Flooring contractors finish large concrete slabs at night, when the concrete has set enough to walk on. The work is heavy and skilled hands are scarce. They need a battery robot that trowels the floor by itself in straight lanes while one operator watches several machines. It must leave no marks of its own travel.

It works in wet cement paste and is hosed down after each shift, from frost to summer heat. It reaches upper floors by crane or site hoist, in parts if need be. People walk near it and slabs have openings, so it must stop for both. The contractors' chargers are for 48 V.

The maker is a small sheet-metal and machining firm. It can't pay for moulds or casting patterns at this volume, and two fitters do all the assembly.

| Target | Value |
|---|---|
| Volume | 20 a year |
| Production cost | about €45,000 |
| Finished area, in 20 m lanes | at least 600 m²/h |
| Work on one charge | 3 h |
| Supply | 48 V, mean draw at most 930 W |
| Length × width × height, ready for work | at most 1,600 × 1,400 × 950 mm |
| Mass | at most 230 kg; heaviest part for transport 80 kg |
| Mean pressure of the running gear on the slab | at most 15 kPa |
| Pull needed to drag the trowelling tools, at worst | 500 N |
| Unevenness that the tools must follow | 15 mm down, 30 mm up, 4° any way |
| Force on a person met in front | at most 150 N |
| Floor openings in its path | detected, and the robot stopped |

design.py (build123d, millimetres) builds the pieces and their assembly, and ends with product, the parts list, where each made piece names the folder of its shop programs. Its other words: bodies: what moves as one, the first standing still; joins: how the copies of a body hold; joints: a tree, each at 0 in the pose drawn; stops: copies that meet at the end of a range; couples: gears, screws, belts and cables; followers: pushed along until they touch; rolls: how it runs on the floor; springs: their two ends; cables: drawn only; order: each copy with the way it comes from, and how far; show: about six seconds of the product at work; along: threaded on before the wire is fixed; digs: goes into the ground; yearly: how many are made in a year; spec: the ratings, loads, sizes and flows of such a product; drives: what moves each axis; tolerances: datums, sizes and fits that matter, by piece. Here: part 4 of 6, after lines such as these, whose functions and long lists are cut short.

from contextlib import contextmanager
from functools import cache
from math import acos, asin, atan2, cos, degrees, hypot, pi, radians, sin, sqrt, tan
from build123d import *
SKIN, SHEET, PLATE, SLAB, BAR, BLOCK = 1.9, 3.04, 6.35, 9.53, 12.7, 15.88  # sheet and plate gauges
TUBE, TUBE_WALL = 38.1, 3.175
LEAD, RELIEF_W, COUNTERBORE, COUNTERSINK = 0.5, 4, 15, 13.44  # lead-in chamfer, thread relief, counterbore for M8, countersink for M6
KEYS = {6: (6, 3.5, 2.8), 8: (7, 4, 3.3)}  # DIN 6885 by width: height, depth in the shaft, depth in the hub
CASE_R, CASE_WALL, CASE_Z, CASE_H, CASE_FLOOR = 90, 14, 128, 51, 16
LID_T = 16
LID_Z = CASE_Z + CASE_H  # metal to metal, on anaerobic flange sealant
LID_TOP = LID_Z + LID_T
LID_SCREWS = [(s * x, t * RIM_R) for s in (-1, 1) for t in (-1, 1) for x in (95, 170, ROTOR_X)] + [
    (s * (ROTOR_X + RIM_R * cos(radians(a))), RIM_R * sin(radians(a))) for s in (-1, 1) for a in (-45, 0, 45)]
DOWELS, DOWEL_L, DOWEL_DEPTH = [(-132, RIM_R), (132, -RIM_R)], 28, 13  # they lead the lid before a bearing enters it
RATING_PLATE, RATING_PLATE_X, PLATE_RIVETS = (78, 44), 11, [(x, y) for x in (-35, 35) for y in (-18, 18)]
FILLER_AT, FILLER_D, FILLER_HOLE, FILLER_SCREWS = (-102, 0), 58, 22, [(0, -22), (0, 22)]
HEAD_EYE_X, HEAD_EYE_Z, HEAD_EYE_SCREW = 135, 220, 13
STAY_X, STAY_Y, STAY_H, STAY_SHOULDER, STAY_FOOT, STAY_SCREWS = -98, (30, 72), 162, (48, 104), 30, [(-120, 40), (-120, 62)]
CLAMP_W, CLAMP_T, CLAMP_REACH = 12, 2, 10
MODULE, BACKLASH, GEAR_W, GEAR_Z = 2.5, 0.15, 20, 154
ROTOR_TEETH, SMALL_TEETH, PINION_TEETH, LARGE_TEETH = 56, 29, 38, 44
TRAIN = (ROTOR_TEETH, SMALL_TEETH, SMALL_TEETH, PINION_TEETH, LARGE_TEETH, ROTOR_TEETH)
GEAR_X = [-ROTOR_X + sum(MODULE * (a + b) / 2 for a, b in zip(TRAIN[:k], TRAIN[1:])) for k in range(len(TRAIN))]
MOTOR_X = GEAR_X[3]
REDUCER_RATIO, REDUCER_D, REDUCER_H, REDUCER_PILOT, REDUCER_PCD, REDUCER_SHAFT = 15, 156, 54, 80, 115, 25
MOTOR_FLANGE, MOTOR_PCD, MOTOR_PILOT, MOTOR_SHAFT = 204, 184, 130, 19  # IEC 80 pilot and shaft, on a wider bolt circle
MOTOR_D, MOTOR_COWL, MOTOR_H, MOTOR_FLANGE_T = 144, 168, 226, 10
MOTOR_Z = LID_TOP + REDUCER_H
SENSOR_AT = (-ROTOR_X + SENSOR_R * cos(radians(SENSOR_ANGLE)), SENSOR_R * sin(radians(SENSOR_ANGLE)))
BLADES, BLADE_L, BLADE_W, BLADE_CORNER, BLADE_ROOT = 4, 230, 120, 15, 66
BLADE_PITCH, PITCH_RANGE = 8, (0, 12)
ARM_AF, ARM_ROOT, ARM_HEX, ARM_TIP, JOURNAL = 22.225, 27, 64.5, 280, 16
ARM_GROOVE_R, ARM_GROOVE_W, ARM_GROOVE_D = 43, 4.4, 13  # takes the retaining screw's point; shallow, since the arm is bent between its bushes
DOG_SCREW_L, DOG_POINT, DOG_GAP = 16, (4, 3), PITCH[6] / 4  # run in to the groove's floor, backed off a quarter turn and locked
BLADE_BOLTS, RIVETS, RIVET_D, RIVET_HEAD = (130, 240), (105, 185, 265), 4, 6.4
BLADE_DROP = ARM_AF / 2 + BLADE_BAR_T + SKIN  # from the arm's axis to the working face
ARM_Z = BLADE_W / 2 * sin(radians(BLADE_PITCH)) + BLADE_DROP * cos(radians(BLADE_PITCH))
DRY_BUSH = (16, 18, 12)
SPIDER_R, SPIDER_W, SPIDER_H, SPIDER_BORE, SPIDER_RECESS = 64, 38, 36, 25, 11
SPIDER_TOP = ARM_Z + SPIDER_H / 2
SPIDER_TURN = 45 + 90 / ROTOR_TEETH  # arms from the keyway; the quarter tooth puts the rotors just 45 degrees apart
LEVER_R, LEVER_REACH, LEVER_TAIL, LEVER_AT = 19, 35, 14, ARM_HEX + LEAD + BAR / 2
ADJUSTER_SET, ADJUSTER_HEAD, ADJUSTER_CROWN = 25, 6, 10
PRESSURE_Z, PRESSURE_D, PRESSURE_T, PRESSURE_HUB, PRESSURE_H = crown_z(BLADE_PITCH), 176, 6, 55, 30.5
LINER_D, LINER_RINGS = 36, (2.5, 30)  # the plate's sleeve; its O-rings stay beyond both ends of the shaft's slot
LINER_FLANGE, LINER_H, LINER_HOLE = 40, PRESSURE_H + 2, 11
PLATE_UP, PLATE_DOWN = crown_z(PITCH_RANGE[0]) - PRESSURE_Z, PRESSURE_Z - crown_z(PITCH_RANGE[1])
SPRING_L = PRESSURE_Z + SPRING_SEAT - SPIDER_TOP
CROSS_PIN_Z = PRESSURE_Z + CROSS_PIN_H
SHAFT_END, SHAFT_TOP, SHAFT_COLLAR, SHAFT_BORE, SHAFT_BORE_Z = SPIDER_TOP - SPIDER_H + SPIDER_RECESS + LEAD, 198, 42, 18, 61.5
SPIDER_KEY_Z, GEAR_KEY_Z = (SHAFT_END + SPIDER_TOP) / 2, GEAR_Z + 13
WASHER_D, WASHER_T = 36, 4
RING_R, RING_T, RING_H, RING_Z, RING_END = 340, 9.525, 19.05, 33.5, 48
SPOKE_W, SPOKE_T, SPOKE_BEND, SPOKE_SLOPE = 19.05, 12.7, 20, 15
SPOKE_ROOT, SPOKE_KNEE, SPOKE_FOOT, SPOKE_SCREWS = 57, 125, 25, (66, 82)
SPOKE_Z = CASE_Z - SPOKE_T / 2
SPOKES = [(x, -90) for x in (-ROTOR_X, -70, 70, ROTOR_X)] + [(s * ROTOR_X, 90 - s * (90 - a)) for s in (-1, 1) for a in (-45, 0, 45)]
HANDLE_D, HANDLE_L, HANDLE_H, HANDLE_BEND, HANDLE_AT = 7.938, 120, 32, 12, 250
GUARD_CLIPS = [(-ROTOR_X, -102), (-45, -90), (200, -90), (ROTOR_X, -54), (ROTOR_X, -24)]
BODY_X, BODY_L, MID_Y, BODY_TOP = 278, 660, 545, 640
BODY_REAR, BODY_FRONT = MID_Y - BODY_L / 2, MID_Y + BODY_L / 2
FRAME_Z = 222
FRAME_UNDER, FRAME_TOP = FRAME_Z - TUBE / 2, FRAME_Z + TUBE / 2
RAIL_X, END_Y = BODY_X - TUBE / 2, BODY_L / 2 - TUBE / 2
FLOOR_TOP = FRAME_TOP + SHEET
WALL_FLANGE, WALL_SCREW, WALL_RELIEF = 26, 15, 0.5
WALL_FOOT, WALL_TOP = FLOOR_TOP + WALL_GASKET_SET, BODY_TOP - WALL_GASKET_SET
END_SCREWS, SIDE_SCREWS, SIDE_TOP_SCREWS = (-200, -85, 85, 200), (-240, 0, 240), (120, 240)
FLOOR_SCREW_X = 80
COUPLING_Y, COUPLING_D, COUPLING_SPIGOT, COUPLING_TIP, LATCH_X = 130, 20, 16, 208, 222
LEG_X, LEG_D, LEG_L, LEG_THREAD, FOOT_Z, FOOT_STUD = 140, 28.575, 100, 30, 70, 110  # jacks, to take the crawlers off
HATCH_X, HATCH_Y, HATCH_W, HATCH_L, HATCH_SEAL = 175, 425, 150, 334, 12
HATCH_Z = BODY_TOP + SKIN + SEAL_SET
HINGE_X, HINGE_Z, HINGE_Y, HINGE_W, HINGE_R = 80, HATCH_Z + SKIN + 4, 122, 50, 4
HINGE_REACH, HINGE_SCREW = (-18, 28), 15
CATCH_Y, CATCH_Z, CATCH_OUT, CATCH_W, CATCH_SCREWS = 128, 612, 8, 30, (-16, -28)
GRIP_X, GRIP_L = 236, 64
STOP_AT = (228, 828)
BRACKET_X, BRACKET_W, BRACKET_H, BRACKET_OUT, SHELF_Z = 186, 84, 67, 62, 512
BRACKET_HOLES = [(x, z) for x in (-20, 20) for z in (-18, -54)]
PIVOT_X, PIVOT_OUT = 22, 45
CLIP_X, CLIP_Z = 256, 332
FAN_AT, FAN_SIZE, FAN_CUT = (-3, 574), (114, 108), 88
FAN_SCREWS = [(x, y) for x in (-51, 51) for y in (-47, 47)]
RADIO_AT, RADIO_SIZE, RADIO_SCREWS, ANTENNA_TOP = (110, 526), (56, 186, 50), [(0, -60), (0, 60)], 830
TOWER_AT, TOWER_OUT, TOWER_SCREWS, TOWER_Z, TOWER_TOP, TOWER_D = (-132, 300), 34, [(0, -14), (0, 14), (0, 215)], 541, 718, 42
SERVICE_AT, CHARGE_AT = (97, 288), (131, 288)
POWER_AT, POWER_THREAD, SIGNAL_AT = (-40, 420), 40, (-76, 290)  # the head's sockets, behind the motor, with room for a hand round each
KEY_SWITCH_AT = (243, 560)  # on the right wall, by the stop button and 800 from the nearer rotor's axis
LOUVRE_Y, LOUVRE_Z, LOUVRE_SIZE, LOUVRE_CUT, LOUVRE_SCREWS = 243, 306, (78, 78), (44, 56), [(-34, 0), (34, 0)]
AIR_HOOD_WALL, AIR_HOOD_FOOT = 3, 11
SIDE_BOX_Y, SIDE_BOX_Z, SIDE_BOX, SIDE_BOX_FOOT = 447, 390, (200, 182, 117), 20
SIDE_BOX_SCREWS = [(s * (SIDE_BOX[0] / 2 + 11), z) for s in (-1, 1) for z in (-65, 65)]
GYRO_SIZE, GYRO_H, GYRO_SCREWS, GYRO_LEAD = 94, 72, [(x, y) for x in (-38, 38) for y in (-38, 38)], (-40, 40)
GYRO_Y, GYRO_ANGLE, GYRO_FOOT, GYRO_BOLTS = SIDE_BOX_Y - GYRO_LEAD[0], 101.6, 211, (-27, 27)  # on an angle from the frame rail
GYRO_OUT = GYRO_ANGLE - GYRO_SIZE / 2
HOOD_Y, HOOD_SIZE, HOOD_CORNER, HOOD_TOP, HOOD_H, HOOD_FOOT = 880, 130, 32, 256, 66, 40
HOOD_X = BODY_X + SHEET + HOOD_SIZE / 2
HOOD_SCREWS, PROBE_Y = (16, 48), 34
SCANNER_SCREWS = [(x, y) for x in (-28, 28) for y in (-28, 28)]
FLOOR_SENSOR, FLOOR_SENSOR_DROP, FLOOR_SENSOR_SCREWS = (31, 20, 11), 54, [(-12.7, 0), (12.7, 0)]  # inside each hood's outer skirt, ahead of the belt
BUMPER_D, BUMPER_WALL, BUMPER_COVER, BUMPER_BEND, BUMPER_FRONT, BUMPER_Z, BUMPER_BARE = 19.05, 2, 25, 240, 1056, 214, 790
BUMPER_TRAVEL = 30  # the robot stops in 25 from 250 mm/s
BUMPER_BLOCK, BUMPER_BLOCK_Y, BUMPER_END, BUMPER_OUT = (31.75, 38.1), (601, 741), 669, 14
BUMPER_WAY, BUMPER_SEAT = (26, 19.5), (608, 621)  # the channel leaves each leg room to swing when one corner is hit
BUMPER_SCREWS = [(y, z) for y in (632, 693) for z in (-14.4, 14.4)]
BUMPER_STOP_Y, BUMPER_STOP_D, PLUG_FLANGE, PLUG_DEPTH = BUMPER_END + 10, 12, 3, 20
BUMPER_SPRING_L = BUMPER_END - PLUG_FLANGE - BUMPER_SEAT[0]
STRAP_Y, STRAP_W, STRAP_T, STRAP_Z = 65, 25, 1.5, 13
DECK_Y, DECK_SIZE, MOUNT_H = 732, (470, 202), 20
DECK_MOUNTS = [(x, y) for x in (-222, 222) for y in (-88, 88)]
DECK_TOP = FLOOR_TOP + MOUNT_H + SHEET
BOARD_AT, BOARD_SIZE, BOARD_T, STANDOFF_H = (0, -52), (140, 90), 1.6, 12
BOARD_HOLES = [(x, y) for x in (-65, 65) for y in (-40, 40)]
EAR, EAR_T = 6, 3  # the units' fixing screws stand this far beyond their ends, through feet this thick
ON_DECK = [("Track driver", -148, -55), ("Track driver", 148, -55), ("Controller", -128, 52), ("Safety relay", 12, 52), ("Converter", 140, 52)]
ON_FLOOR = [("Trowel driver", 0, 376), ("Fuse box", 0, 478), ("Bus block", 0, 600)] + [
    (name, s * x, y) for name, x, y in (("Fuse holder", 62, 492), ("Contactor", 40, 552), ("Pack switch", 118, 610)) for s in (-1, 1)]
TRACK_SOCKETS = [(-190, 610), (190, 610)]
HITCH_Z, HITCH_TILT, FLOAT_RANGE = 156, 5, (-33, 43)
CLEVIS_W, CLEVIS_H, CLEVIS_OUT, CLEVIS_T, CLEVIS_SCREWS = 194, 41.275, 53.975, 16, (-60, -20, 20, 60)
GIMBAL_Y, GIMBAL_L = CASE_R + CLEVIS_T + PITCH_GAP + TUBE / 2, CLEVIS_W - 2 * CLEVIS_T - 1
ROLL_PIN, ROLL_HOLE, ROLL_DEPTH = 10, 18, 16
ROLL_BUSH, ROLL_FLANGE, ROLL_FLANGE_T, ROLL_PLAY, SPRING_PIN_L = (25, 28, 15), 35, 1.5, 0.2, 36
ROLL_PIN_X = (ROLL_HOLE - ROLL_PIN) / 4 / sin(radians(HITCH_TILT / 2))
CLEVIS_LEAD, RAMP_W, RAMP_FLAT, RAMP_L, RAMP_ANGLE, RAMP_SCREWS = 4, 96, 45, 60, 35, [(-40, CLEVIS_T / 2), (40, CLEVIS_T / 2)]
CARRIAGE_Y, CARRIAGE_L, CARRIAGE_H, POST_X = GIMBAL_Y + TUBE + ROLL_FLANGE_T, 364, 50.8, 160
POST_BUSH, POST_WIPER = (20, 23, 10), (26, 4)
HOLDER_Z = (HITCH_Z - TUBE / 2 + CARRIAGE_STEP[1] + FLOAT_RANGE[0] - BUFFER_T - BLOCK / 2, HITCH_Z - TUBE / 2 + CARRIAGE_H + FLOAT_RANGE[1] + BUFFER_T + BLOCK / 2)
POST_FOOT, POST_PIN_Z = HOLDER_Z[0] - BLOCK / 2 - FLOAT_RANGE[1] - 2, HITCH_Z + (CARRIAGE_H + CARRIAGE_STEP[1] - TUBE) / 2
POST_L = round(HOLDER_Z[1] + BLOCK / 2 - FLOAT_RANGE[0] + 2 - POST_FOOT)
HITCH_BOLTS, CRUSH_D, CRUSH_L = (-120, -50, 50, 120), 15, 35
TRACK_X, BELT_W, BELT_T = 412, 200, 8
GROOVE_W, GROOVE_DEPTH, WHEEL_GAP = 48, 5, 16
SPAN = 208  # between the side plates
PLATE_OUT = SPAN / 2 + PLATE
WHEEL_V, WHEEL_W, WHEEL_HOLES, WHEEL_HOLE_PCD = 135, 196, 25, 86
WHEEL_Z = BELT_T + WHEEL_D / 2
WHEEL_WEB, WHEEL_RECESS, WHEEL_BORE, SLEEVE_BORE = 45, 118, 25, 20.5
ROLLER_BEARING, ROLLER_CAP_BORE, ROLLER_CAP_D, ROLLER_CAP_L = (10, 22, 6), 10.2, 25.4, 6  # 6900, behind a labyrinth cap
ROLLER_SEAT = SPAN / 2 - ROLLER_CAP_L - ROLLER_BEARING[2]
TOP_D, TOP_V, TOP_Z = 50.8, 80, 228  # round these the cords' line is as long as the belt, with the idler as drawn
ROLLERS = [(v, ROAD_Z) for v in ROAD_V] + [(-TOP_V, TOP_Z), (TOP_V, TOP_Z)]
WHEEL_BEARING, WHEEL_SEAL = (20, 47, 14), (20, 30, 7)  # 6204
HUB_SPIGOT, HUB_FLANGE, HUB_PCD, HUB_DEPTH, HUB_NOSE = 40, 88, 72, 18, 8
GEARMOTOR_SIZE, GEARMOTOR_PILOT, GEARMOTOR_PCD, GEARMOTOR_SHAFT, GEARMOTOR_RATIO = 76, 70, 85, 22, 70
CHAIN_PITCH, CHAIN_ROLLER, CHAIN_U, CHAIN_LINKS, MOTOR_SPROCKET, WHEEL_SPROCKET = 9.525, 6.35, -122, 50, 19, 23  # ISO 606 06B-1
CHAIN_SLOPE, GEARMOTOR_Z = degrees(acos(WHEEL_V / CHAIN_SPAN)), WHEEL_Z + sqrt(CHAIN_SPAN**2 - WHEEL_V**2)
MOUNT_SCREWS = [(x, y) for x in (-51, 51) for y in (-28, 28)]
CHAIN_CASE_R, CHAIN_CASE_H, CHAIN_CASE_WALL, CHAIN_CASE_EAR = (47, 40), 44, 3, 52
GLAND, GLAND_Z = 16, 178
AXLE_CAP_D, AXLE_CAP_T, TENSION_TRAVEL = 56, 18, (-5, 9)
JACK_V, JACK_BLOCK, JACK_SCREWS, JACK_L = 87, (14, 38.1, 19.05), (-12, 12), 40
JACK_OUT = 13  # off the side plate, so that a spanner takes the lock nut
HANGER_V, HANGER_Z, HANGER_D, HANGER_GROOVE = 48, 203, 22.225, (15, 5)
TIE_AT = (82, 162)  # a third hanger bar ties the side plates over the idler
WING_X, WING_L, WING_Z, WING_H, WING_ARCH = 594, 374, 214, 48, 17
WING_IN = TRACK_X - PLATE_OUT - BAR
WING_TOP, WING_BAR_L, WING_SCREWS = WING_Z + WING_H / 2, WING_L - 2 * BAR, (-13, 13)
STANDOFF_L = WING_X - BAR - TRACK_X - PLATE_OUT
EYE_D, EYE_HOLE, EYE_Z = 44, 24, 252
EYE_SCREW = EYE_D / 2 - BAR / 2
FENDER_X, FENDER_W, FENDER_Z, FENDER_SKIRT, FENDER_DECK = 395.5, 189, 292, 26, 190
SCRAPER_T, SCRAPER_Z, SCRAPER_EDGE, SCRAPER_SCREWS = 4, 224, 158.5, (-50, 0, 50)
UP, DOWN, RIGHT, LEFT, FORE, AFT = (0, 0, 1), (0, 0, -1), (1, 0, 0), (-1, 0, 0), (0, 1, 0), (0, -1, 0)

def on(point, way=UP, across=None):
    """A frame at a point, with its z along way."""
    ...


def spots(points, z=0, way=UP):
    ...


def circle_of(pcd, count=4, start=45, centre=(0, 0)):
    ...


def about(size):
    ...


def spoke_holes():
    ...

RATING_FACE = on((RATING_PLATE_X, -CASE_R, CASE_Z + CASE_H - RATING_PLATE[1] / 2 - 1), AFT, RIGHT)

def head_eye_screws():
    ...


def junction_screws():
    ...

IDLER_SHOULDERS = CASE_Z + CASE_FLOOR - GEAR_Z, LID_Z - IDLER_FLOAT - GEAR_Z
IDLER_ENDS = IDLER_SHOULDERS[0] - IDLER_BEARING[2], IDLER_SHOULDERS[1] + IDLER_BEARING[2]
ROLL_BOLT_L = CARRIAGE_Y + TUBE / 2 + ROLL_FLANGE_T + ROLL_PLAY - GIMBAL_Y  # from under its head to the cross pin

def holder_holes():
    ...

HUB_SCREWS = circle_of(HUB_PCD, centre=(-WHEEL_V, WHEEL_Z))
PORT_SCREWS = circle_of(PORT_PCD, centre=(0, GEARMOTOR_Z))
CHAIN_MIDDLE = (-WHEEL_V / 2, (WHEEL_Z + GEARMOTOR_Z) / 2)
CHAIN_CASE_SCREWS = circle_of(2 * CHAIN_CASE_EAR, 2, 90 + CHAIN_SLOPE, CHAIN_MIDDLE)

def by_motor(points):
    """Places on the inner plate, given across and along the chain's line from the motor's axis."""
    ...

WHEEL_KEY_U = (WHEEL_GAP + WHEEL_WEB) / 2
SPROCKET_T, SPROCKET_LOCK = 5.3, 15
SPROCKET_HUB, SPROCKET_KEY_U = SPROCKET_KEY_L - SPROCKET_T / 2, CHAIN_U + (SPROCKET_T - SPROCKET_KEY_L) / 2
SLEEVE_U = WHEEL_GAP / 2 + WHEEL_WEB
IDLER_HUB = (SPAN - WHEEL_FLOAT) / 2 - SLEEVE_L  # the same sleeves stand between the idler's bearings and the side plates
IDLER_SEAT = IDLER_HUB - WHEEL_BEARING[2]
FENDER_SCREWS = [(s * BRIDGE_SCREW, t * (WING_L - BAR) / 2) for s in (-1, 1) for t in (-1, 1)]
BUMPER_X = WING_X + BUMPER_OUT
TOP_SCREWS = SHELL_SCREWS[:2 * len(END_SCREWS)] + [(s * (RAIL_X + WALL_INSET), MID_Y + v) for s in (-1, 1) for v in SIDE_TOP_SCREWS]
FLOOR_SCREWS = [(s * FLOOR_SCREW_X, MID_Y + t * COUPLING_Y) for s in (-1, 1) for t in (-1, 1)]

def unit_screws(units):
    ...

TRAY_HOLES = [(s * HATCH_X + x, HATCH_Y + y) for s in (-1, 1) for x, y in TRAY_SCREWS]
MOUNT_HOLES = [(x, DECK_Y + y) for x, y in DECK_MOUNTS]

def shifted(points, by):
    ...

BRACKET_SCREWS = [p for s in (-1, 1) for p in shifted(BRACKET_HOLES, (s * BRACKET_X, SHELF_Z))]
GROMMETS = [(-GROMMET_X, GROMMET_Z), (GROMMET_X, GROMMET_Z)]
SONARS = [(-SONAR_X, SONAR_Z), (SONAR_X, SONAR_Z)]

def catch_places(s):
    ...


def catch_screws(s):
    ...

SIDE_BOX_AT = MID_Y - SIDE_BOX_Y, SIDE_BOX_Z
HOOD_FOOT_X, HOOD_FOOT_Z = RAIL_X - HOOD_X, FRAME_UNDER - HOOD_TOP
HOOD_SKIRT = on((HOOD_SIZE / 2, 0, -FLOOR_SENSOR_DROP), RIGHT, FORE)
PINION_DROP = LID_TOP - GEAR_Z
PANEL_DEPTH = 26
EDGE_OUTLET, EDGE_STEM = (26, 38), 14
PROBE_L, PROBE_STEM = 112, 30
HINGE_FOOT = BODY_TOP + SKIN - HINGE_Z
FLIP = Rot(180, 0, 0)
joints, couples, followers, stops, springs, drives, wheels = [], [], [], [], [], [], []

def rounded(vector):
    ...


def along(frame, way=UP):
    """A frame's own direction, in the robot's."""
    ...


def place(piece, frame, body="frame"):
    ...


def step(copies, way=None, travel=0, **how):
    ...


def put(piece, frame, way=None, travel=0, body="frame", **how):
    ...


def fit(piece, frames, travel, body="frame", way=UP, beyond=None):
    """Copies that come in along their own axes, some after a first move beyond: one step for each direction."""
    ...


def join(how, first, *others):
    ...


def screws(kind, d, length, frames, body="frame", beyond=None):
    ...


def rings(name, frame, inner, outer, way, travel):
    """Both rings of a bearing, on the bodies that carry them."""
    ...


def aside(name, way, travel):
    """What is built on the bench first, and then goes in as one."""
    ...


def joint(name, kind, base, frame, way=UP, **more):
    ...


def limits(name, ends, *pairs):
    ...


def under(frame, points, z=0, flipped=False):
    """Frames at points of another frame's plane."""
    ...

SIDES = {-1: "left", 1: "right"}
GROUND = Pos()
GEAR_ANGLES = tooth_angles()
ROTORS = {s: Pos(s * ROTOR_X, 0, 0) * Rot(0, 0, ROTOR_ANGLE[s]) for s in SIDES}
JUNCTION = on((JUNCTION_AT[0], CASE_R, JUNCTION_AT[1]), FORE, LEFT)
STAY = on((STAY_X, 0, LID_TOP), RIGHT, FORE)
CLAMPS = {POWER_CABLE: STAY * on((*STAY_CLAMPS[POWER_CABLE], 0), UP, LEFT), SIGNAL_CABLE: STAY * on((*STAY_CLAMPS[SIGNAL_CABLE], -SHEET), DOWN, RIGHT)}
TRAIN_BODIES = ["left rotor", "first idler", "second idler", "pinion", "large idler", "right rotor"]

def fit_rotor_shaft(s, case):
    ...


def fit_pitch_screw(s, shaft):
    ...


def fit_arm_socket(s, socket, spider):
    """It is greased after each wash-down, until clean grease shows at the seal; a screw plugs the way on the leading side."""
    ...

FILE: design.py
def fit_blade(s, k, socket, plate):
    """Arm k of a rotor; its trailing edge is the low one, and the lever reaches back over it."""
    rotor, body = f"{SIDES[s]} rotor", f"{SIDES[s]} blade {k + 1}"
    arm, outward = socket * Rot(s * BLADE_PITCH, 0, 0), along(socket, RIGHT)
    with aside(body, outward, 40):
        bar = put("Blade arm", arm * on((0, 0, 0), RIGHT, FORE), body=body)
        with aside(f"{body} lever", along(socket, LEFT), 55):
            lever = arm * on((LEVER_AT, 0, 0), (-s, 0, 0), (0, -s, 0))
            put("Pitch lever", lever, body=body)
            put("Thin nut M6", arm * Pos(LEVER_AT, -s * LEVER_REACH, LEVER_TAIL / 2), along(arm), 5, body)
            screw, = fit("Lever screw", [arm * Pos(LEVER_AT, -s * LEVER_REACH, ADJUSTER_SET)], 32, body)
        screws("Set screw", 5, 8, [arm * Pos(LEVER_AT, 0, ARM_AF / 2 + 8)], body)
        with aside(f"{body} strip", along(arm, DOWN), 20):
            blade = put("Blade", arm * Pos(0, 0, -BLADE_DROP), body=body)
            back = put("Blade bar", arm * Pos(0, 0, SKIN - BLADE_DROP), along(arm), 10, body)
            for rivet in fit("Blade rivet", under(arm, [(r, 0) for r in RIVETS], -BLADE_DROP), 14, body):
                join("stake", rivet, blade, back)
        screws("Bolt", 8, 30, under(arm, [(r, 0) for r in BLADE_BOLTS], ARM_AF / 2), body)
    fit("Dog screw M6x16", [socket * Pos(ARM_GROOVE_R, 0, ARM_GROOVE_D / 2 + DOG_GAP + DOG_SCREW_L)], DOG_SCREW_L, rotor)
    fit("Thin nut M6", [socket * Pos(ARM_GROOVE_R, 0, SPIDER_H / 2)], 6, rotor)
    joint(body, "hinge", rotor, socket * Pos(ARM_GROOVE_R, 0, 0), (s, 0, 0), range=[pitch - BLADE_PITCH for pitch in PITCH_RANGE])
    followers.append({"joint": body, "between": [screw, plate], "toward": -1})  # it is the slab under the blade that holds the lever up, not a spring


def fit_rotor(s, shaft, rod):
    side, frame = SIDES[s], ROTORS[s]
    rotor = f"{side} rotor"
    with aside(f"{side} pressure plate", DOWN, 75):
        plate = put("Pressure plate", frame * Pos(0, 0, PRESSURE_Z), body=f"{side} plate")
        join("press", plate, put("Plate sleeve", frame * Pos(0, 0, PRESSURE_Z), UP, LINER_H, f"{side} plate"))
        for z, way in zip(LINER_RINGS, (DOWN, UP)):
            put("Sleeve O-ring", frame * Pos(0, 0, PRESSURE_Z + z), way, 6, f"{side} plate")
    pin = put("Dowel 8x55", frame * on((-PRESSURE_HUB / 2, 0, CROSS_PIN_Z), RIGHT), along(frame, RIGHT), PRESSURE_HUB + 2, f"{side} plate")
    join("press", pin, plate, rod)
    limits(f"{side} plate", rounded((-PLATE_UP, PLATE_DOWN)), (pin, shaft), (pin, shaft))
    seat = frame * Pos(0, 0, SPIDER_TOP)
    spring = put("Return spring", seat, DOWN, 45, rotor)
    springs.append({"copy": spring, "from": [rotor, rounded(seat.position)], "to": [f"{side} plate", rounded((seat * Pos(0, 0, SPRING_L)).position)]})
    join("press", shaft, put("Key 8x22", frame * Pos(SPIDER_BORE / 2 - KEYS[8][1], 0, SPIDER_KEY_Z), along(frame, RIGHT), 8, rotor))
    with aside(f"{side} spider", DOWN, 60):
        spider = put("Spider", frame * Pos(0, 0, ARM_Z), body=rotor)
        sockets = [frame * Rot(0, 0, SPIDER_TURN + 360 * k / BLADES) * Pos(0, 0, ARM_Z) for k in range(BLADES)]
        for socket in sockets:
            fit_arm_socket(s, socket, spider)
        for k, socket in enumerate(sockets):
            fit_blade(s, k, socket, plate)
    washer = frame * Pos(0, 0, SHAFT_END - LEAD - WASHER_T)
    put("End washer", washer, DOWN, 15, rotor)
    screws("Button screw", 10, 20, [washer * FLIP], rotor)


def fit_guard():
    slope = Pos(HANDLE_AT, 0, SPOKE_Z - (HANDLE_AT - SPOKE_KNEE) * tan(radians(SPOKE_SLOPE))) * Rot(0, SPOKE_SLOPE, 0) * Pos(0, 0, SPOKE_T / 2)
    with aside("guard", DOWN, 120):  # TIG fillets in a jig
        ring = put("Guard ring", GROUND, body="head")
        for x, angle in SPOKES:
            frame = Pos(x, 0, 0) * Rot(0, 0, angle)
            spoke = put("Spoke", frame, UP, 30, "head")
            join("weld", ring, spoke)
            if angle % 90:
                join("weld", spoke, put("Handle", frame * slope, along(frame * slope), 10, "head"))
        edge = put("Guard edge", GROUND, DOWN, 25, "head")
        join("glue", ring, edge)
        for x, angle in GUARD_CLIPS:
            join("tie", put("Guard clip", Pos(x, 0, RING_Z) * Rot(0, 0, angle) * Pos(RING_R, 0, 0), body="head", in_place="tied"), ring)
    screws("Cap screw", 6, 20, under(GROUND, spoke_holes(), CASE_Z - SPOKE_T, True), "head")


def fit_head():
    case = put("Gear case", Pos(0, 0, CASE_Z), body="head")
    join("press", case, *fit("Dowel 6x28", spots(DOWELS, LID_TOP - DOWEL_L), 14, "head"))
    shafts = {s: fit_rotor_shaft(s, case) for s in SIDES}  # a setting bar keyed to both shafts holds the rotors 45 degrees apart until the lid is on
    gears = {0: shafts[-1][1], 5: shafts[1][1]}
    frames = [Pos(x, 0, GEAR_Z) * Rot(0, 0, angle) for x, angle in zip(GEAR_X, GEAR_ANGLES)]
    idlers = {1: "Small idler", 2: "Small idler", 4: "Large idler"}
    for k, piece in idlers.items():
        with aside(TRAIN_BODIES[k], UP, 50):
            gears[k] = put(piece, frames[k], body=TRAIN_BODIES[k])
            for z, way in ((IDLER_ENDS[0], DOWN), (IDLER_SHOULDERS[1], UP)):
                inner, _ = rings("Bearing 6003", frames[k] * Pos(0, 0, z), TRAIN_BODIES[k], "head", way, 12)
                join("press", inner, gears[k])
    motor = Pos(MOTOR_X, 0, LID_TOP)
    with aside("case lid", UP, 60):
        put("Case lid", Pos(0, 0, LID_Z), body="head")
        _, output, sun = step([place("Reducer case", motor, "head"), place("Reducer output", frames[3] * Pos(0, 0, PINION_DROP), "pinion"),
                               place("Reducer input", motor, "trowel motor")], UP, 50)  # on flange sealant
        screws("Cap screw", 8, 20, under(motor, circle_of(REDUCER_PCD), 8 - LID_T, True), "head")
        gears[3] = put("Pinion", frames[3], DOWN, 25, "pinion")
        put("End washer", frames[3] * Pos(0, 0, -WASHER_T), DOWN, 6, "pinion")
        screws("Button screw", 10, 20, [frames[3] * Pos(0, 0, -WASHER_T) * FLIP], "pinion")
    screws("Cap screw", 6, 30, spots(LID_SCREWS, LID_TOP), "head")
    rods = {s: fit_pitch_screw(s, shafts[s][0]) for s in SIDES}
    fit("Speed sensor", spots([SENSOR_AT], LID_TOP), 25, "head")
    put("Filler cover", Pos(*FILLER_AT, LID_TOP), UP, 6, "head")
    screws("Button screw", 4, 10, spots(shifted(FILLER_SCREWS, FILLER_AT), LID_TOP + SHEET), "head")
    stator, rotor = step([place("Motor case", Pos(MOTOR_X, 0, MOTOR_Z), "head"), place("Motor rotor", Pos(MOTOR_X, 0, MOTOR_Z), "trowel motor")], UP, 40)
    screws("Cap screw", 8, 20, spots(circle_of(MOTOR_PCD, centre=(MOTOR_X, 0)), MOTOR_Z + MOTOR_FLANGE_T), "head")
    with aside("cable bracket", LEFT, 40):
        bracket = put("Cable bracket", STAY, body="head")
        join("press", bracket, *fit("Clinch nut M5", [frame * Pos(0, 0, -SHEET) * FLIP for frame in CLAMPS.values()], 4, "head"))
        for d, frame in CLAMPS.items():
            fit(f"Cable clamp {d}", [frame], 6, "head")
        screws("Button screw", 5, 8, [frame * Pos(0, 0, CLAMP_T) for frame in CLAMPS.values()], "head")
    screws("Button screw", 5, 10, spots(STAY_SCREWS, LID_TOP + SHEET), "head")
    put("Rating plate", RATING_FACE, AFT, 5, "head")
    join("press", case, *fit("Plate rivet", under(RATING_FACE, PLATE_RIVETS, SKIN), 8, "head"))
    put("Clevis", Pos(0, CASE_R, HITCH_Z), FORE, 10, "head")
    screws("Cap screw", 8, 20, [on((x, CASE_R + CLEVIS_T - 8.5, HITCH_Z), FORE) for x in CLEVIS_SCREWS], "head")
    ramp = Pos(0, CASE_R, HITCH_Z - CLEVIS_H / 2)
    put("Docking ramp", ramp, DOWN, 6, "head")
    screws("Button screw", 5, 10, under(ramp, RAMP_SCREWS, -SHEET, True), "head")
    fit("Head eye", [on((s * HEAD_EYE_X, CASE_R, HEAD_EYE_Z), FORE, LEFT) for s in SIDES], 8, "head")
    screws("Button screw", 8, 20, [frame * Pos(0, 0, PLATE) for frame in head_eye_screws()], "head")
    put("Junction box", JUNCTION, FORE, 8, "head")
    screws("Button screw", 4, 10, [frame * Pos(0, 0, EAR_T) for frame in junction_screws()], "head")
    fit_guard()
    for s in SIDES:
        fit_rotor(s, shafts[s][0], rods[s])
    for k in range(4, -1, -1):
        if k:
            joint(TRAIN_BODIES[k], "hinge", "head", frames[k])
        couples.append({"follows": TRAIN_BODIES[k], "drive": TRAIN_BODIES[k + 1], "ratio": TRAIN[k + 1] / TRAIN[k] * (-1 if k else 1), "between": [gears[k], gears[k + 1]]})
    joint("trowel motor", "hinge", "head", Pos(MOTOR_X, 0, MOTOR_Z))
    couples.append({"follows": "trowel motor", "drive": "pinion", "ratio": REDUCER_RATIO, "between": [sun, output], "unit": True})
    ratio = REDUCER_RATIO * ROTOR_TEETH / PINION_TEETH  # 22.1; 4.77 N m rated, 7.8 at the driver's 60 A, 88 % through reducer and gears, for both rotors together
    drives.append({"joint": "right rotor", "by": [stator, rotor], "rated": round(4.77 * ratio * 0.88), "peak": 150, "speed": round(6 * 3000 / ratio)})


# ---------------------------------------------------------------- hitch
def fit_hitch():
    back = on((0, BODY_REAR, 0), AFT, RIGHT)
    posts = [(-POST_X, CARRIAGE_Y), (POST_X, CARRIAGE_Y)]
    with aside("hitch", AFT, 20):
        put("Hitch plate", back)
        buffers = []
        for z, s in zip(HOLDER_Z, (-1, 1)):
            for x, y in posts:
                frame = on((x, y, z), (0, 0, s), (s, 0, 0))
                with aside(f"post holder {len(buffers) + 1}", AFT, 10):
                    holder = put("Post holder", frame)
                    bush = put("Post bush", frame * Pos(0, 0, -BLOCK / 2), along(frame, DOWN), 12)
                    join("press", holder, bush, put("Post wiper", frame * Pos(0, 0, BLOCK / 2 - POST_WIPER[1]), along(frame), 6))
                    buffers += fit("Buffer", [frame * Pos(0, 0, -BLOCK / 2) * FLIP], 6)
                    join("glue", holder, buffers[-1])
        screws("Countersunk screw", 6, 20, under(back, holder_holes(), 0, True))
        with aside("carriage", AFT, 70):
            carriage = put("Carriage", Pos(0, CARRIAGE_Y, HITCH_Z), body="float")
            join("press", carriage, *fit("Roll bush", [on((0, CARRIAGE_Y + s * TUBE / 2, HITCH_Z), (0, s, 0)) for s in SIDES], 18, "float"))
            with aside("gimbal", AFT, 15):
                gimbal = put("Gimbal", Pos(0, GIMBAL_Y, HITCH_Z), body="lean")
                pin, = fit("Dowel 10x30", [on((ROLL_PIN_X, GIMBAL_Y + TUBE / 2 - ROLL_DEPTH, HITCH_Z), FORE)], 20, "lean")
                join("press", gimbal, pin, *fit("Dry bush", [on((s * (GIMBAL_L / 2 - DRY_BUSH[2]), GIMBAL_Y, HITCH_Z), (s, 0, 0)) for s in SIDES], 14, "lean"))
            bolt, = fit("Roll bolt", [on((0, GIMBAL_Y + ROLL_BOLT_L, HITCH_Z), FORE, UP)], 82, "lean")
            join("press", put("Spring pin", Pos(0, GIMBAL_Y, HITCH_Z - SPRING_PIN_L / 2), UP, 40, "lean"), gimbal, bolt)
        for x, y in posts:
            post = put("Guide post", Pos(x, y, POST_FOOT), UP, POST_L, "float")
            join("press", put("Spring pin", on((x, y + SPRING_PIN_L / 2, POST_PIN_Z), AFT), AFT, 40, "float"), carriage, post)
    screws("Bolt", 8, 60, under(back, [(x, FRAME_Z) for x in HITCH_BOLTS], SLAB))
    fit("Crush sleeve", under(back, [(x, FRAME_Z) for x in HITCH_BOLTS], -TUBE_WALL, True), 50)
    fit("Lock nut M8", under(back, [(x, FRAME_Z) for x in HITCH_BOLTS], -TUBE_WALL - CRUSH_L, True), 16)
    tilt = [-HITCH_TILT, HITCH_TILT]
    # The travel downward is for flat blades, which take 8 of it, and for hollows in the slab
    joint("float", "slide", "frame", Pos(0, CARRIAGE_Y, HITCH_Z), range=list(FLOAT_RANGE), holds_by="load")
    joint("lean", "hinge", "float", Pos(0, CARRIAGE_Y, HITCH_Z), FORE, range=tilt, holds_by="load", after={"float": FLOAT_RANGE[1]})
    joint("head", "hinge", "lean", Pos(0, GIMBAL_Y, HITCH_Z), RIGHT, range=tilt, holds_by="load", after={"float": FLOAT_RANGE[1]})
    limits("float", FLOAT_RANGE, (carriage, buffers[0]), (carriage, buffers[2]))
    limits("lean", tilt, (pin, carriage), (pin, carriage))
    limits("head", tilt, (gimbal, "Clevis-1"), (gimbal, "Clevis-1"))

# ---------------------------------------------------------------- crawlers
def fit_crawler(s):
    side, outward, inward = SIDES[s], (s, 0, 0), (-s, 0, 0)
    track, idler, motor = f"{side} track", f"{side} idler", f"{side} track motor"

    def at(u, v, z, way=1, across=FORE):
        return on((s * (TRACK_X + u), MID_Y + v, z), (s * way, 0, 0), across)

    def flat(u):
        return on((s * (TRACK_X + u), MID_Y, 0), RIGHT, FORE)

    def outside(way, points, further=0):
        return [at(way * (PLATE_OUT + further), v, z, way) for v, z in points]

    def fit_plate(piece, way):
        put(piece, flat(way * (SPAN + PLATE) / 2))
        hub = at(way * SPAN / 2, -WHEEL_V, WHEEL_Z, way)
        housing = put("Wheel housing", hub, along(hub, DOWN), 12)
        screws("Button screw", 6, 16, outside(way, HUB_SCREWS))
        put("Jack block", at(way * PLATE_OUT, JACK_V, WHEEL_Z, way), along(hub), 10)
        screws("Cap screw", 5, 25, outside(way, [(JACK_V, WHEEL_Z + z) for z in JACK_SCREWS], JACK_BLOCK[2]))
        return housing

    def close_plate(way):
        screws("Button screw", 6, 16, outside(way, ROLLERS))
        fit("Axle cap", outside(way, [(WHEEL_V, WHEEL_Z)]), 14)
        screws("Bolt", 10, 40, outside(way, [(WHEEL_V, WHEEL_Z)], AXLE_CAP_T))
        jack = on((s * (TRACK_X + way * (PLATE_OUT + JACK_OUT)), MID_Y + JACK_V - JACK_BLOCK[0] / 2, WHEEL_Z), AFT, UP)
        screws("Set screw", 6, JACK_L, [jack * Pos(0, 0, JACK_L - (WHEEL_V - AXLE_CAP_D / 2 - JACK_V + JACK_BLOCK[0] / 2))])
        fit("Thin nut M6", [jack], 15)

    housings = {-1: fit_plate("Inner plate", -1)}
    flange_face = at(SLAB - SPAN / 2, 0, GEARMOTOR_Z, -1, (0, WHEEL_Z - GEARMOTOR_Z, WHEEL_V))
    with aside(f"{side} gearmotor", outward, 50):
        put("Motor flange", flange_face)
        gearmotor, motor_shaft = step([place("Track gearmotor", flange_face), place("Track motor shaft", flange_face, motor)], outward, 58)
        screws("Countersunk screw", 6, 20, under(flange_face, circle_of(GEARMOTOR_PCD), SLAB))
    fit("Washer M8", outside(-1, by_motor(MOUNT_SCREWS)), 4)
    screws("Button screw", 8, 16, outside(-1, by_motor(MOUNT_SCREWS), 1.6))
    fit("Gland", outside(-1, [(0, GLAND_Z)]), 10)
    axis = at(0, -WHEEL_V, WHEEL_Z)
    with aside(f"{side} drive wheel", outward, 70):
        shaft = put("Drive shaft", axis, body=track)
        for way in (-1, 1):
            join("press", shaft, put("Key 8x36", axis * Pos(WHEEL_BORE / 2 - KEYS[8][1], 0, way * WHEEL_KEY_U), FORE, 8, track))
            drive_wheel, = fit("Drive wheel", [at(way * WHEEL_GAP / 2, -WHEEL_V, WHEEL_Z, way)], 145, track)
            fit("Shaft sleeve", [at(way * SLEEVE_U, -WHEEL_V, WHEEL_Z, way)], 100, track)
            seat = at(way * (SPAN / 2 - HUB_DEPTH), -WHEEL_V, WHEEL_Z, way)
            join("press", shaft, rings("Bearing 6204", seat, track, "frame", along(seat), 66)[0])
    with aside(f"{side} idler wheel", outward, 20):
        idler_wheel = put("Idler wheel", at(0, WHEEL_V, WHEEL_Z), body=idler)
        put("Idler axle", at(0, WHEEL_V, WHEEL_Z), outward, 210)
        for way in (-1, 1):
            seat = at(way * IDLER_SEAT, WHEEL_V, WHEEL_Z, way)
            _, outer = rings("Bearing 6204", seat, "frame", idler, along(seat), 50)
            fit("Shaft sleeve", [at(way * IDLER_HUB, WHEEL_V, WHEEL_Z, way)], 36)
            join("press", outer, idler_wheel)
    rolling = {idler: (idler_wheel, at(0, WHEEL_V, WHEEL_Z))}
    for k, (v, z) in enumerate(ROLLERS):
        name = f"{side} roller {k + 1}"
        with aside(name, outward, 20):
            tube = put("Top roller" if z == TOP_Z else "Road roller", at(0, v, z), body=name)
            put("Roller axle", at(0, v, z), outward, 210)
            for way in (-1, 1):
                seat = at(way * ROLLER_SEAT, v, z, way)
                join("press", tube, rings("Bearing 6900", seat, "frame", name, along(seat), 14)[1])
                fit("Roller cap", [seat * Pos(0, 0, ROLLER_BEARING[2])], 8)
        rolling[name] = tube, at(0, v, z)
    close_plate(-1)
    hangers = [(-HANGER_V, HANGER_Z), (HANGER_V, HANGER_Z)]
    fit("Hanger", [at(0, v, z) for v, z in hangers + [TIE_AT]], 20)
    belt = put("Track belt", flat(0), in_place="wound")  # endless: it goes on from the side, with the idler slack and the top rollers out
    with aside(f"{side} outer plate", outward, 40):
        housings[1] = fit_plate("Outer plate", 1)
    close_plate(1)
    for way, housing in housings.items():
        screws("Button screw", 8, 20, outside(way, [TIE_AT]))
        nose = at(way * (SPAN / 2 + HUB_NOSE), -WHEEL_V, WHEEL_Z, way)
        join("press", housing, put("Wheel seal", nose * FLIP, along(nose), 46))  # over a fitting sleeve
    put("Port cover", at(PLATE_OUT, 0, GEARMOTOR_Z), outward, 6)
    screws("Button screw", 4, 8, outside(1, PORT_SCREWS, SHEET))

    key = put("Key 6x28", axis * Pos(WHEEL_BEARING[0] / 2 - KEYS[6][1], 0, SPROCKET_KEY_U), FORE, 8, track)
    join("press", shaft, key)
    sprockets = []
    for piece, frame, bore, body in (("Wheel sprocket", at(CHAIN_U, -WHEEL_V, WHEEL_Z, -1), WHEEL_BEARING[0], track),
                                     ("Motor sprocket", flange_face * Pos(0, 0, SLAB - SPAN / 2 - CHAIN_U), GEARMOTOR_SHAFT, motor)):
        sprockets += fit(piece, [frame], 32, body)
        screws("Set screw", 6, 16, [frame * on((-bore / 2 - 16, 0, SPROCKET_LOCK), LEFT)], body)
    chain = put("Chain", flat(CHAIN_U), in_place="wound")  # closed with its connecting link
    put("Chain case", at(-PLATE_OUT, *CHAIN_MIDDLE, -1, (0, WHEEL_V, GEARMOTOR_Z - WHEEL_Z)), inward, CHAIN_CASE_H + 4)
    screws("Cap screw", 5, 50, outside(-1, CHAIN_CASE_SCREWS, CHAIN_CASE_H))

    with aside(f"{side} inner bar", inward, 15):
        put("Inner bar", flat(-PLATE_OUT - BAR / 2))
        fit("Coupling pin", outside(-1, [(v, FRAME_Z) for v in (-COUPLING_Y, COUPLING_Y)], BAR), 15)
        fit("Washer M10", [at(-PLATE_OUT, v, FRAME_Z) for v in (-COUPLING_Y, COUPLING_Y)], 5)
        screws("Button screw", 10, 20, [at(2 - PLATE_OUT, v, FRAME_Z) for v in (-COUPLING_Y, COUPLING_Y)])
    screws("Cap screw", 8, 35, outside(-1, hangers, BAR))
    fit("Hanger sleeve", outside(1, hangers), 10)
    put("Outer bar", at(PLATE_OUT + STANDOFF_L + BAR / 2, 0, WING_Z) * Pos(0, -WING_Z, 0), outward, 10)
    screws("Cap screw", 8, 90, outside(1, hangers, STANDOFF_L + BAR - HANGER_GROOVE[1]))
    for end in (-1, 1):
        def face(x, z, out=0, way=1):
            return on((s * x, MID_Y + end * (WING_L / 2 + out), z), (0, end * way, 0), (-end * way, 0, 0))

        with aside(f"{side} {'front' if end > 0 else 'rear'} cross plate", (0, end, 0), 20):
            put("Cross plate", on((0, MID_Y + end * (WING_L - BAR) / 2, 0), (0, -s, 0), outward))
            if end < 0:
                put("Scraper", face(TRACK_X, SCRAPER_Z, -BAR, -1), FORE, 6)
                put("Scraper clamp", face(TRACK_X, SCRAPER_Z, -BAR - SCRAPER_T, -1), FORE, 6)
                screws("Button screw", 5, 16, [face(TRACK_X + x, SCRAPER_Z, -BAR - SCRAPER_T - SHEET, -1) for x in SCRAPER_SCREWS])
        low, high = (WING_Z + z for z in WING_SCREWS)
        screws("Button screw", 6, 25, [face(WING_IN + BAR / 2, low), face(WING_IN + BAR / 2, high), face(WING_X - BAR / 2, low)])
        fit("Lifting eye", [face(WING_X - EYE_D / 2, EYE_Z)], 10)
        screws("Button screw", 6, 30, [face(WING_X - BAR / 2, high, PLATE)])
        screws("Button screw", 6, 16, [face(WING_X - EYE_D / 2 - EYE_SCREW, high, PLATE)])
        put("Bridge", face(FENDER_X, WING_TOP, -BAR / 2), UP, 10)
    fender = Pos(s * FENDER_X, MID_Y, FENDER_Z)
    put("Fender", fender, UP, 30)
    screws("Button screw", 6, 70, under(fender, FENDER_SCREWS, SKIN))
    put("Bumper block", on((s * WING_X, 0, BUMPER_Z), (0, 0, s), outward), outward, 10)
    screws("Button screw", 4, 40, [on((s * (WING_X + BUMPER_BLOCK[0]), y, BUMPER_Z + z), outward) for y, z in BUMPER_SCREWS])

    joint(track, "hinge", "frame", Pos(axis.position), LEFT)
    joint(motor, "hinge", "frame", Pos(flange_face.position), LEFT)
    couples.append({"follows": motor, "drive": track, "between": sprockets[::-1], "belt": chain})
    for name, (copy, frame) in rolling.items():
        joint(name, "hinge", "frame", Pos(frame.position), LEFT)
        couples.append({"follows": name, "drive": track, "between": [copy, drive_wheel], "belt": belt})
    ratio = GEARMOTOR_RATIO * WHEEL_SPROCKET / MOTOR_SPROCKET  # 0.95 N m rated, 1.15 at the driver's 9 A, 85 % through reducer and chain; 2890 of its 3000 rpm give 15 m/min
    drives.append({"joint": track, "by": [gearmotor, motor_shaft], "rated": round(0.95 * ratio * 0.85), "peak": int(1.15 * ratio * 0.85), "speed": round(6 * 3000 / ratio), "brake": True})
    wheels.append([track, drive_wheel])


# ---------------------------------------------------------------- body
REAR_WALL, FRONT_WALL = on((0, BODY_REAR, 0), AFT, RIGHT), on((0, BODY_FRONT, 0), FORE, LEFT)
SIDE_WALLS = {s: on((s * BODY_X, MID_Y, 0), (s, 0, 0), (0, s, 0)) for s in SIDES}
HOODS = {s: on((s * HOOD_X, HOOD_Y, HOOD_TOP), UP, (s, 0, 0)) for s in SIDES}
DECK = Pos(0, DECK_Y, DECK_TOP)
POWER_FACE, SIGNAL_FACE = REAR_WALL * on((*POWER_AT, 0), UP, AFT), REAR_WALL * on((*SIGNAL_AT, 0), UP, FORE)  # one plug's outlet points down, the other's up
GYRO_SEAT = on((-BODY_X, GYRO_Y, GYRO_FOOT + GYRO_ANGLE), UP, LEFT)
EDGE_FACE = on((RAIL_X - 2, HOOD_Y + PROBE_Y, FRAME_UNDER - SHEET), DOWN, AFT)


def fit_in_panel(piece, frames, thickness, front=None, nut="Panel nut"):
    """Round fittings, each with its nut behind the sheet."""
    for frame in frames:
        step([place(each, frame) for each in (piece, front) if each], along(frame), PANEL_DEPTH + 4)
    fit(nut, [frame * Pos(0, 0, -thickness) * FLIP for frame in frames], PANEL_DEPTH)


def fit_frame():
    rear = put("Rear tube", on((0, MID_Y - END_Y, FRAME_Z), UP, LEFT))
    rails = [put("Frame rail", on((s * RAIL_X, MID_Y, FRAME_Z), UP, (0, -s, 0)), (s, 0, 0), 20) for s in SIDES]
    crossing = [rear] + [put("Cross tube", Pos(0, MID_Y + t * COUPLING_Y, FRAME_Z), UP, 45) for t in (-1, 1)] + [put("Front tube", Pos(0, MID_Y + END_Y, FRAME_Z), UP, 45)]
    for rail in rails:  # TIG in a jig; the sockets are reamed in line afterwards
        join("weld", rail, *crossing)
    for t, tube in zip((-1, 1), crossing[1:]):
        join("weld", tube, *fit("Latch boss", under(GROUND, [(s * LATCH_X, MID_Y + t * COUPLING_Y) for s in SIDES], FRAME_UNDER, True), 10))
        join("weld", tube, *fit("Jack leg", under(GROUND, [(s * LEG_X, MID_Y + t * COUPLING_Y) for s in SIDES], FRAME_UNDER, True), 10))
    for t, tube in zip((-1, 1), crossing[1:]):
        for nut in fit("Rivet nut M5", spots([(s * FLOOR_SCREW_X, MID_Y + t * COUPLING_Y) for s in SIDES], FRAME_TOP), 14):
            join("stake", nut, tube)
    for s, rail in zip(SIDES, rails):
        join("press", rail, *fit("Flanged bush", [on((s * BODY_X, MID_Y + t * COUPLING_Y, FRAME_Z), (s, 0, 0)) for t in (-1, 1)], 42))
        for nut in fit("Rivet nut M5", spots([(s * RAIL_X, HOOD_Y - v) for v in HOOD_SCREWS], FRAME_UNDER, DOWN), 14):
            join("stake", nut, rail)
    for nut in fit("Rivet nut M5", [on((-BODY_X, GYRO_Y + v, FRAME_Z), LEFT) for v in GYRO_BOLTS], 14):
        join("stake", nut, rails[0])


def fit_feet():
    """Screwed right up for work, and locked there."""
    for k, (x, y) in enumerate([(s * LEG_X, MID_Y + t * COUPLING_Y) for s in SIDES for t in (-1, 1)], 1):
        with aside(f"foot {k}", DOWN, LEG_L):
            put("Jack foot", Pos(x, y, FOOT_Z))
            put("Nut M12", Pos(x, y, FRAME_UNDER - LEG_L) * FLIP, UP, FOOT_STUD)


def fit_units(frame, units):
    for name, x, y in units:
        put(name, frame * Pos(x, y, 0), UP, 10)
    screws("Button screw", 4, 10, under(frame, unit_screws(units), EAR_T))


def fit_electrics():
    floor = Pos(0, 0, FLOOR_TOP)
    with aside("floor", UP, 40):
        sheet = put("Floor", Pos(0, 0, FRAME_TOP))
        join("press", sheet, *fit("Clinch nut M5", under(floor, TRAY_HOLES, -SHEET, True), 4), *fit("Clinch nut M4", under(floor, unit_screws(ON_FLOOR), -SHEET, True), 4))
        fit_in_panel("Socket", under(GROUND, TRACK_SOCKETS, FRAME_TOP, True), SHEET)
        fit("Rubber mount", under(floor, MOUNT_HOLES), 10)
        screws("Button screw", 6, 10, under(GROUND, MOUNT_HOLES, FRAME_TOP, True))
    screws("Button screw", 5, 16, under(floor, FLOOR_SCREWS))
    fit_units(floor, ON_FLOOR)
    with aside("electronics", UP, 30):
        deck = put("Electronics deck", DECK * Pos(0, 0, -SHEET))
        join("press", deck, *fit("Standoff", under(DECK, shifted(BOARD_HOLES, BOARD_AT), -SHEET), 15, way=DOWN))
        join("press", deck, *fit("Clinch nut M4", under(DECK, unit_screws(ON_DECK), -SHEET, True), 4))
        board = DECK * Pos(*BOARD_AT, STANDOFF_H - SHEET)
        put("Control board", board, UP, 10)
        screws("Button screw", 3, 6, under(board, BOARD_HOLES, BOARD_T))
        fit_units(DECK, ON_DECK)
    screws("Button screw", 6, 10, under(DECK, DECK_MOUNTS))


def fit_batteries():
    """The trays go in past the walls' top flanges; the packs go in and out upright, through the hatches' openings."""
    seats = {s: Pos(s * HATCH_X, HATCH_Y, FLOOR_TOP) for s in SIDES}
    height = BODY_TOP - FRAME_TOP
    trays = {s: put("Battery tray", seat, path=[[0, 0, 160], [-s * 60, 0, 0], [0, 0, height]]) for s, seat in seats.items()}
    screws("Button screw", 5, 8, spots(TRAY_HOLES, FLOOR_TOP + SKIN))
    for s, seat in seats.items():
        battery = put("Battery", seat * Pos(0, 0, SKIN), UP, height)
        for y in (-STRAP_Y, STRAP_Y):
            join("tie", put("Battery strap", seat * Pos(0, y, 0), in_place="tied"), trays[s], battery)


def fit_wall(piece, frame, foot_screws, top_screws, m5=(), m4=()):
    """A wall with its clinch nuts, pressed in before it is welded."""
    panel = put(piece, frame)
    feet = [frame * on((x, WALL_FOOT + SKIN, -WALL_SCREW), FORE) for x in foot_screws]
    tops = [frame * on((x, WALL_TOP - SKIN, -WALL_SCREW), AFT) for x in top_screws]
    join("press", panel, *fit("Clinch nut M5", feet + under(frame, m5, -SKIN, True), 4), *fit("Clinch nut M4", tops + under(frame, m4, -SKIN, True), 4))
    return panel


def fit_enclosure():
    with aside("rear wall", None, 0):
        rear = fit_wall("Rear panel", REAR_WALL, END_SCREWS, END_SCREWS, BRACKET_SCREWS, shifted(FAN_SCREWS, FAN_AT))
    sides = {}
    for s, wall_frame in SIDE_WALLS.items():
        with aside(f"{SIDES[s]} wall", (s, 0, 0), 30):
            sides[s] = fit_wall(f"{SIDES[s].title()} panel", wall_frame, SIDE_SCREWS, [s * v for v in SIDE_TOP_SCREWS],
                                shifted(SIDE_BOX_SCREWS, SIDE_BOX_AT) if s < 0 else (), shifted(LOUVRE_SCREWS, (s * LOUVRE_Y, LOUVRE_Z)) + catch_screws(s))
    with aside("front wall", FORE, 30):
        front = fit_wall("Front panel", FRONT_WALL, END_SCREWS, END_SCREWS, BRACKET_SCREWS)
    for panel, frame, grommet in ((rear, REAR_WALL, "Grommet"), (front, FRONT_WALL, "Front grommet")):
        join("weld", panel, *sides.values())  # TIG corners, run on round the flanges' ends and over the bend reliefs; dressed flat for the gaskets, and polished
        for s, unit, glass in ((-1, "Lamp", "Lamp lens"), (1, "Camera", "Camera lens")):
            shelf = frame * Pos(s * BRACKET_X, SHELF_Z, 0)
            fit("Shelf bracket", [shelf], 10)
            screws("Button screw", 5, 10, under(shelf, BRACKET_HOLES, SHEET))
            pivot = shelf * Pos(s * PIVOT_X, 0, PIVOT_OUT)
            step([place(unit, pivot), place(glass, pivot)], UP, 20)
            seat = pivot * on((0, -SHEET, 0), AFT)
            fit("Washer M8", [seat], 4)
            screws("Cap screw", 8, 16, [seat * Pos(0, 0, 1.6)])
        join("snap", panel, *fit(grommet, under(frame, GROMMETS), 8))
        join("glue", panel, *fit("Cable clip", under(frame, [(-CLIP_X, CLIP_Z), (CLIP_X, CLIP_Z)]), 8))
    fit_in_panel("Sonar", under(FRONT_WALL, SONARS), SKIN)
    fit_in_panel("Key switch", under(SIDE_WALLS[1], [KEY_SWITCH_AT]), SKIN)
    fit_in_panel("Signal socket", [SIGNAL_FACE], SKIN)
    fit_in_panel("Power socket", [POWER_FACE], SKIN, nut="Power nut")
    fit_in_panel("Service socket", under(REAR_WALL, [SERVICE_AT]), SKIN)
    fit_in_panel("Charge socket", under(REAR_WALL, [CHARGE_AT]), SKIN)
    fit("Dust cap", under(REAR_WALL, [SERVICE_AT, CHARGE_AT]), 12)
    for parts, where in ((("Radio", "Antenna"), RADIO_AT), (("Signal tower", "Tower lens"), TOWER_AT)):
        step([place(part, REAR_WALL * Pos(*where, 0)) for part in parts], AFT, 35)
    screws("Button screw", 5, 10, under(REAR_WALL, shifted(RADIO_SCREWS, RADIO_AT) + shifted(TOWER_SCREWS, TOWER_AT), -SKIN, True), beyond=[0, 200, 400])
    for s, wall_frame in SIDE_WALLS.items():
        louvre = wall_frame * Pos(s * LOUVRE_Y, LOUVRE_Z, 0)
        fit("Louvre", [louvre], 10)
        fit("Louvre hood", [louvre * Pos(0, 0, 4)], 40)
        screws("Button screw", 4, 12, under(louvre, LOUVRE_SCREWS, 4 + AIR_HOOD_WALL))
    join("snap", sides[-1], *fit("Grommet", under(SIDE_WALLS[-1], shifted([GYRO_LEAD], SIDE_BOX_AT)), 8))


def fit_gyro():
    box, gyro = SIDE_WALLS[-1] * Pos(*SIDE_BOX_AT, 0), GYRO_SEAT * Pos(GYRO_OUT, 0, 0)
    with aside("gyro", LEFT, 10):
        put("Gyro bracket", GYRO_SEAT * FLIP)
        put("Gyro", gyro, UP, 10)
        screws("Button screw", 5, 12, under(gyro, GYRO_SCREWS, -PLATE, True))
    screws("Button screw", 5, 16, [on((-BODY_X - PLATE, GYRO_Y + v, FRAME_Z), LEFT) for v in GYRO_BOLTS])
    fit("Side box", [box], SIDE_BOX[2])
    screws("Button screw", 5, 8, under(box, SIDE_BOX_SCREWS, SKIN))


def fit_top():
    top = Pos(0, 0, BODY_TOP + SKIN)
    put("Wall gasket", Pos(0, 0, WALL_TOP), UP, 200)
    with aside("top", UP, 40):
        panel = put("Top panel", Pos(0, 0, BODY_TOP))
        join("glue", panel, put("Top rib", Pos(0, MID_Y, BODY_TOP), DOWN, 15))
        fit_in_panel("Stop switch", under(top, [(-STOP_AT[0], STOP_AT[1]), STOP_AT]), SKIN, "Stop mushroom")
        for s, side in SIDES.items():
            name, middle = f"{side} hatch", on((0, HATCH_Y, HATCH_Z), UP, (s, 0, 0))
            join("glue", panel, put("Hatch seal", top * Pos(s * HATCH_X, HATCH_Y, 0), UP, 6))
            put(name.capitalize(), middle, UP, 20, name)
            for t in (-1, 1):
                pivot = middle * Pos(HINGE_X, t * HINGE_Y, HINGE_Z - HATCH_Z)
                base, leaf = step([place("Hinge base", pivot), place("Hinge leaf", pivot, name)], UP, 10)
                screws("Button screw", 4, 8, under(pivot, [(HINGE_REACH[0], y) for y in (-HINGE_SCREW, HINGE_SCREW)], HINGE_FOOT - SKIN, True))
                screws("Button screw", 4, 8, under(pivot, [(HINGE_REACH[1], y) for y in (-HINGE_SCREW, HINGE_SCREW)], -HINGE_R - SKIN, True), name)
            joint(name, "hinge", "frame", pivot, AFT, range=[0, 90], holds_by=[base, leaf], after={f"{side} catch {k}": 90 for k in (1, 2)})
            limits(name, [90], (base, leaf))
        put("Hatch grip", Pos(GRIP_X, HATCH_Y, HATCH_Z + SKIN), UP, 10, "right hatch")
        screws("Button screw", 4, 8, under(GROUND, [(GRIP_X, HATCH_Y + y) for y in about(GRIP_L)], HATCH_Z, True), "right hatch")
    screws("Button screw", 4, 8, under(top, TOP_SCREWS))
    for s, wall_frame in SIDE_WALLS.items():
        for k, frame in enumerate(under(wall_frame, catch_places(s)), 1):
            name = f"{SIDES[s]} catch {k}"
            pair = step([place("Catch base", frame), place("Catch lever", frame, name)], (s, 0, 0), 15)
            joint(name, "hinge", "frame", frame * Pos(0, 0, CATCH_OUT), RIGHT, range=[0, 90], holds_by=pair)
            limits(name, [90], pair)
        screws("Button screw", 4, 10, under(wall_frame, catch_screws(s), 4))


def fit_scanners():
    for s, hood in HOODS.items():
        with aside(f"{SIDES[s]} scanner", (s, 0, 0), 50):
            put("Scanner hood", hood)
            put("Floor sensor", hood * HOOD_SKIRT * Pos(0, 0, -SHEET), DOWN, 30)
            screws("Button screw", 3, 8, under(hood * HOOD_SKIRT, FLOOR_SENSOR_SCREWS))
            step([place("Scanner", hood), place("Scanner ring", hood)], DOWN, 90)
            screws("Button screw", 5, 10, under(hood, SCANNER_SCREWS))
        screws("Button screw", 5, 16, under(hood, [(HOOD_FOOT_X, -s * y) for y in HOOD_SCREWS], HOOD_FOOT_Z - SHEET, True))
    foot = HOODS[-1] * Pos(HOOD_FOOT_X - 2, -PROBE_Y, HOOD_FOOT_Z)
    fit("Probe", [foot * Pos(0, 0, -SHEET) * FLIP], PROBE_STEM + 4)
    fit("Edge socket", [EDGE_FACE], EDGE_STEM + 4)
    fit("Thin nut M12", [foot, EDGE_FACE * Pos(0, 0, -SHEET) * FLIP], PROBE_STEM + 2)


def fit_bumper():
    """Its legs slide in the crawlers' blocks; with the thumb screws out and the edge's plug undone it pulls off forward."""
    for s in SIDES:
        seat = on((s * BUMPER_X, BUMPER_SEAT[0], BUMPER_Z), FORE)
        spring = put("Bumper spring", seat, FORE, 140)
        springs.append({"copy": spring, "from": ["frame", rounded(seat.position)], "to": ["bumper", rounded((seat * Pos(0, 0, BUMPER_SPRING_L)).position)]})
    with aside("bumper", FORE, 90):
        hoop = put("Bumper hoop", Pos(0, 0, BUMPER_Z), body="bumper")
        join("glue", hoop, put("Bumper edge", Pos(0, 0, BUMPER_Z), body="bumper", along=hoop))
        join("glue", hoop, *fit("Tube plug", [on((s * BUMPER_X, BUMPER_END, BUMPER_Z), AFT, UP) for s in SIDES], PLUG_DEPTH + 2, "bumper"))
    stop, _ = fit("Thumb screw", spots([(s * BUMPER_X, BUMPER_STOP_Y) for s in SIDES], BUMPER_Z + BUMPER_D / 2), 28, "bumper")
    fit("Edge plug", [EDGE_FACE], 10)
    joint("bumper", "slide", "frame", Pos(0, BUMPER_STOP_Y, BUMPER_Z), AFT, range=[0, BUMPER_TRAVEL])
    limits("bumper", [0, BUMPER_TRAVEL], (stop, "Bumper block-1"), (stop, "Bumper block-1"))
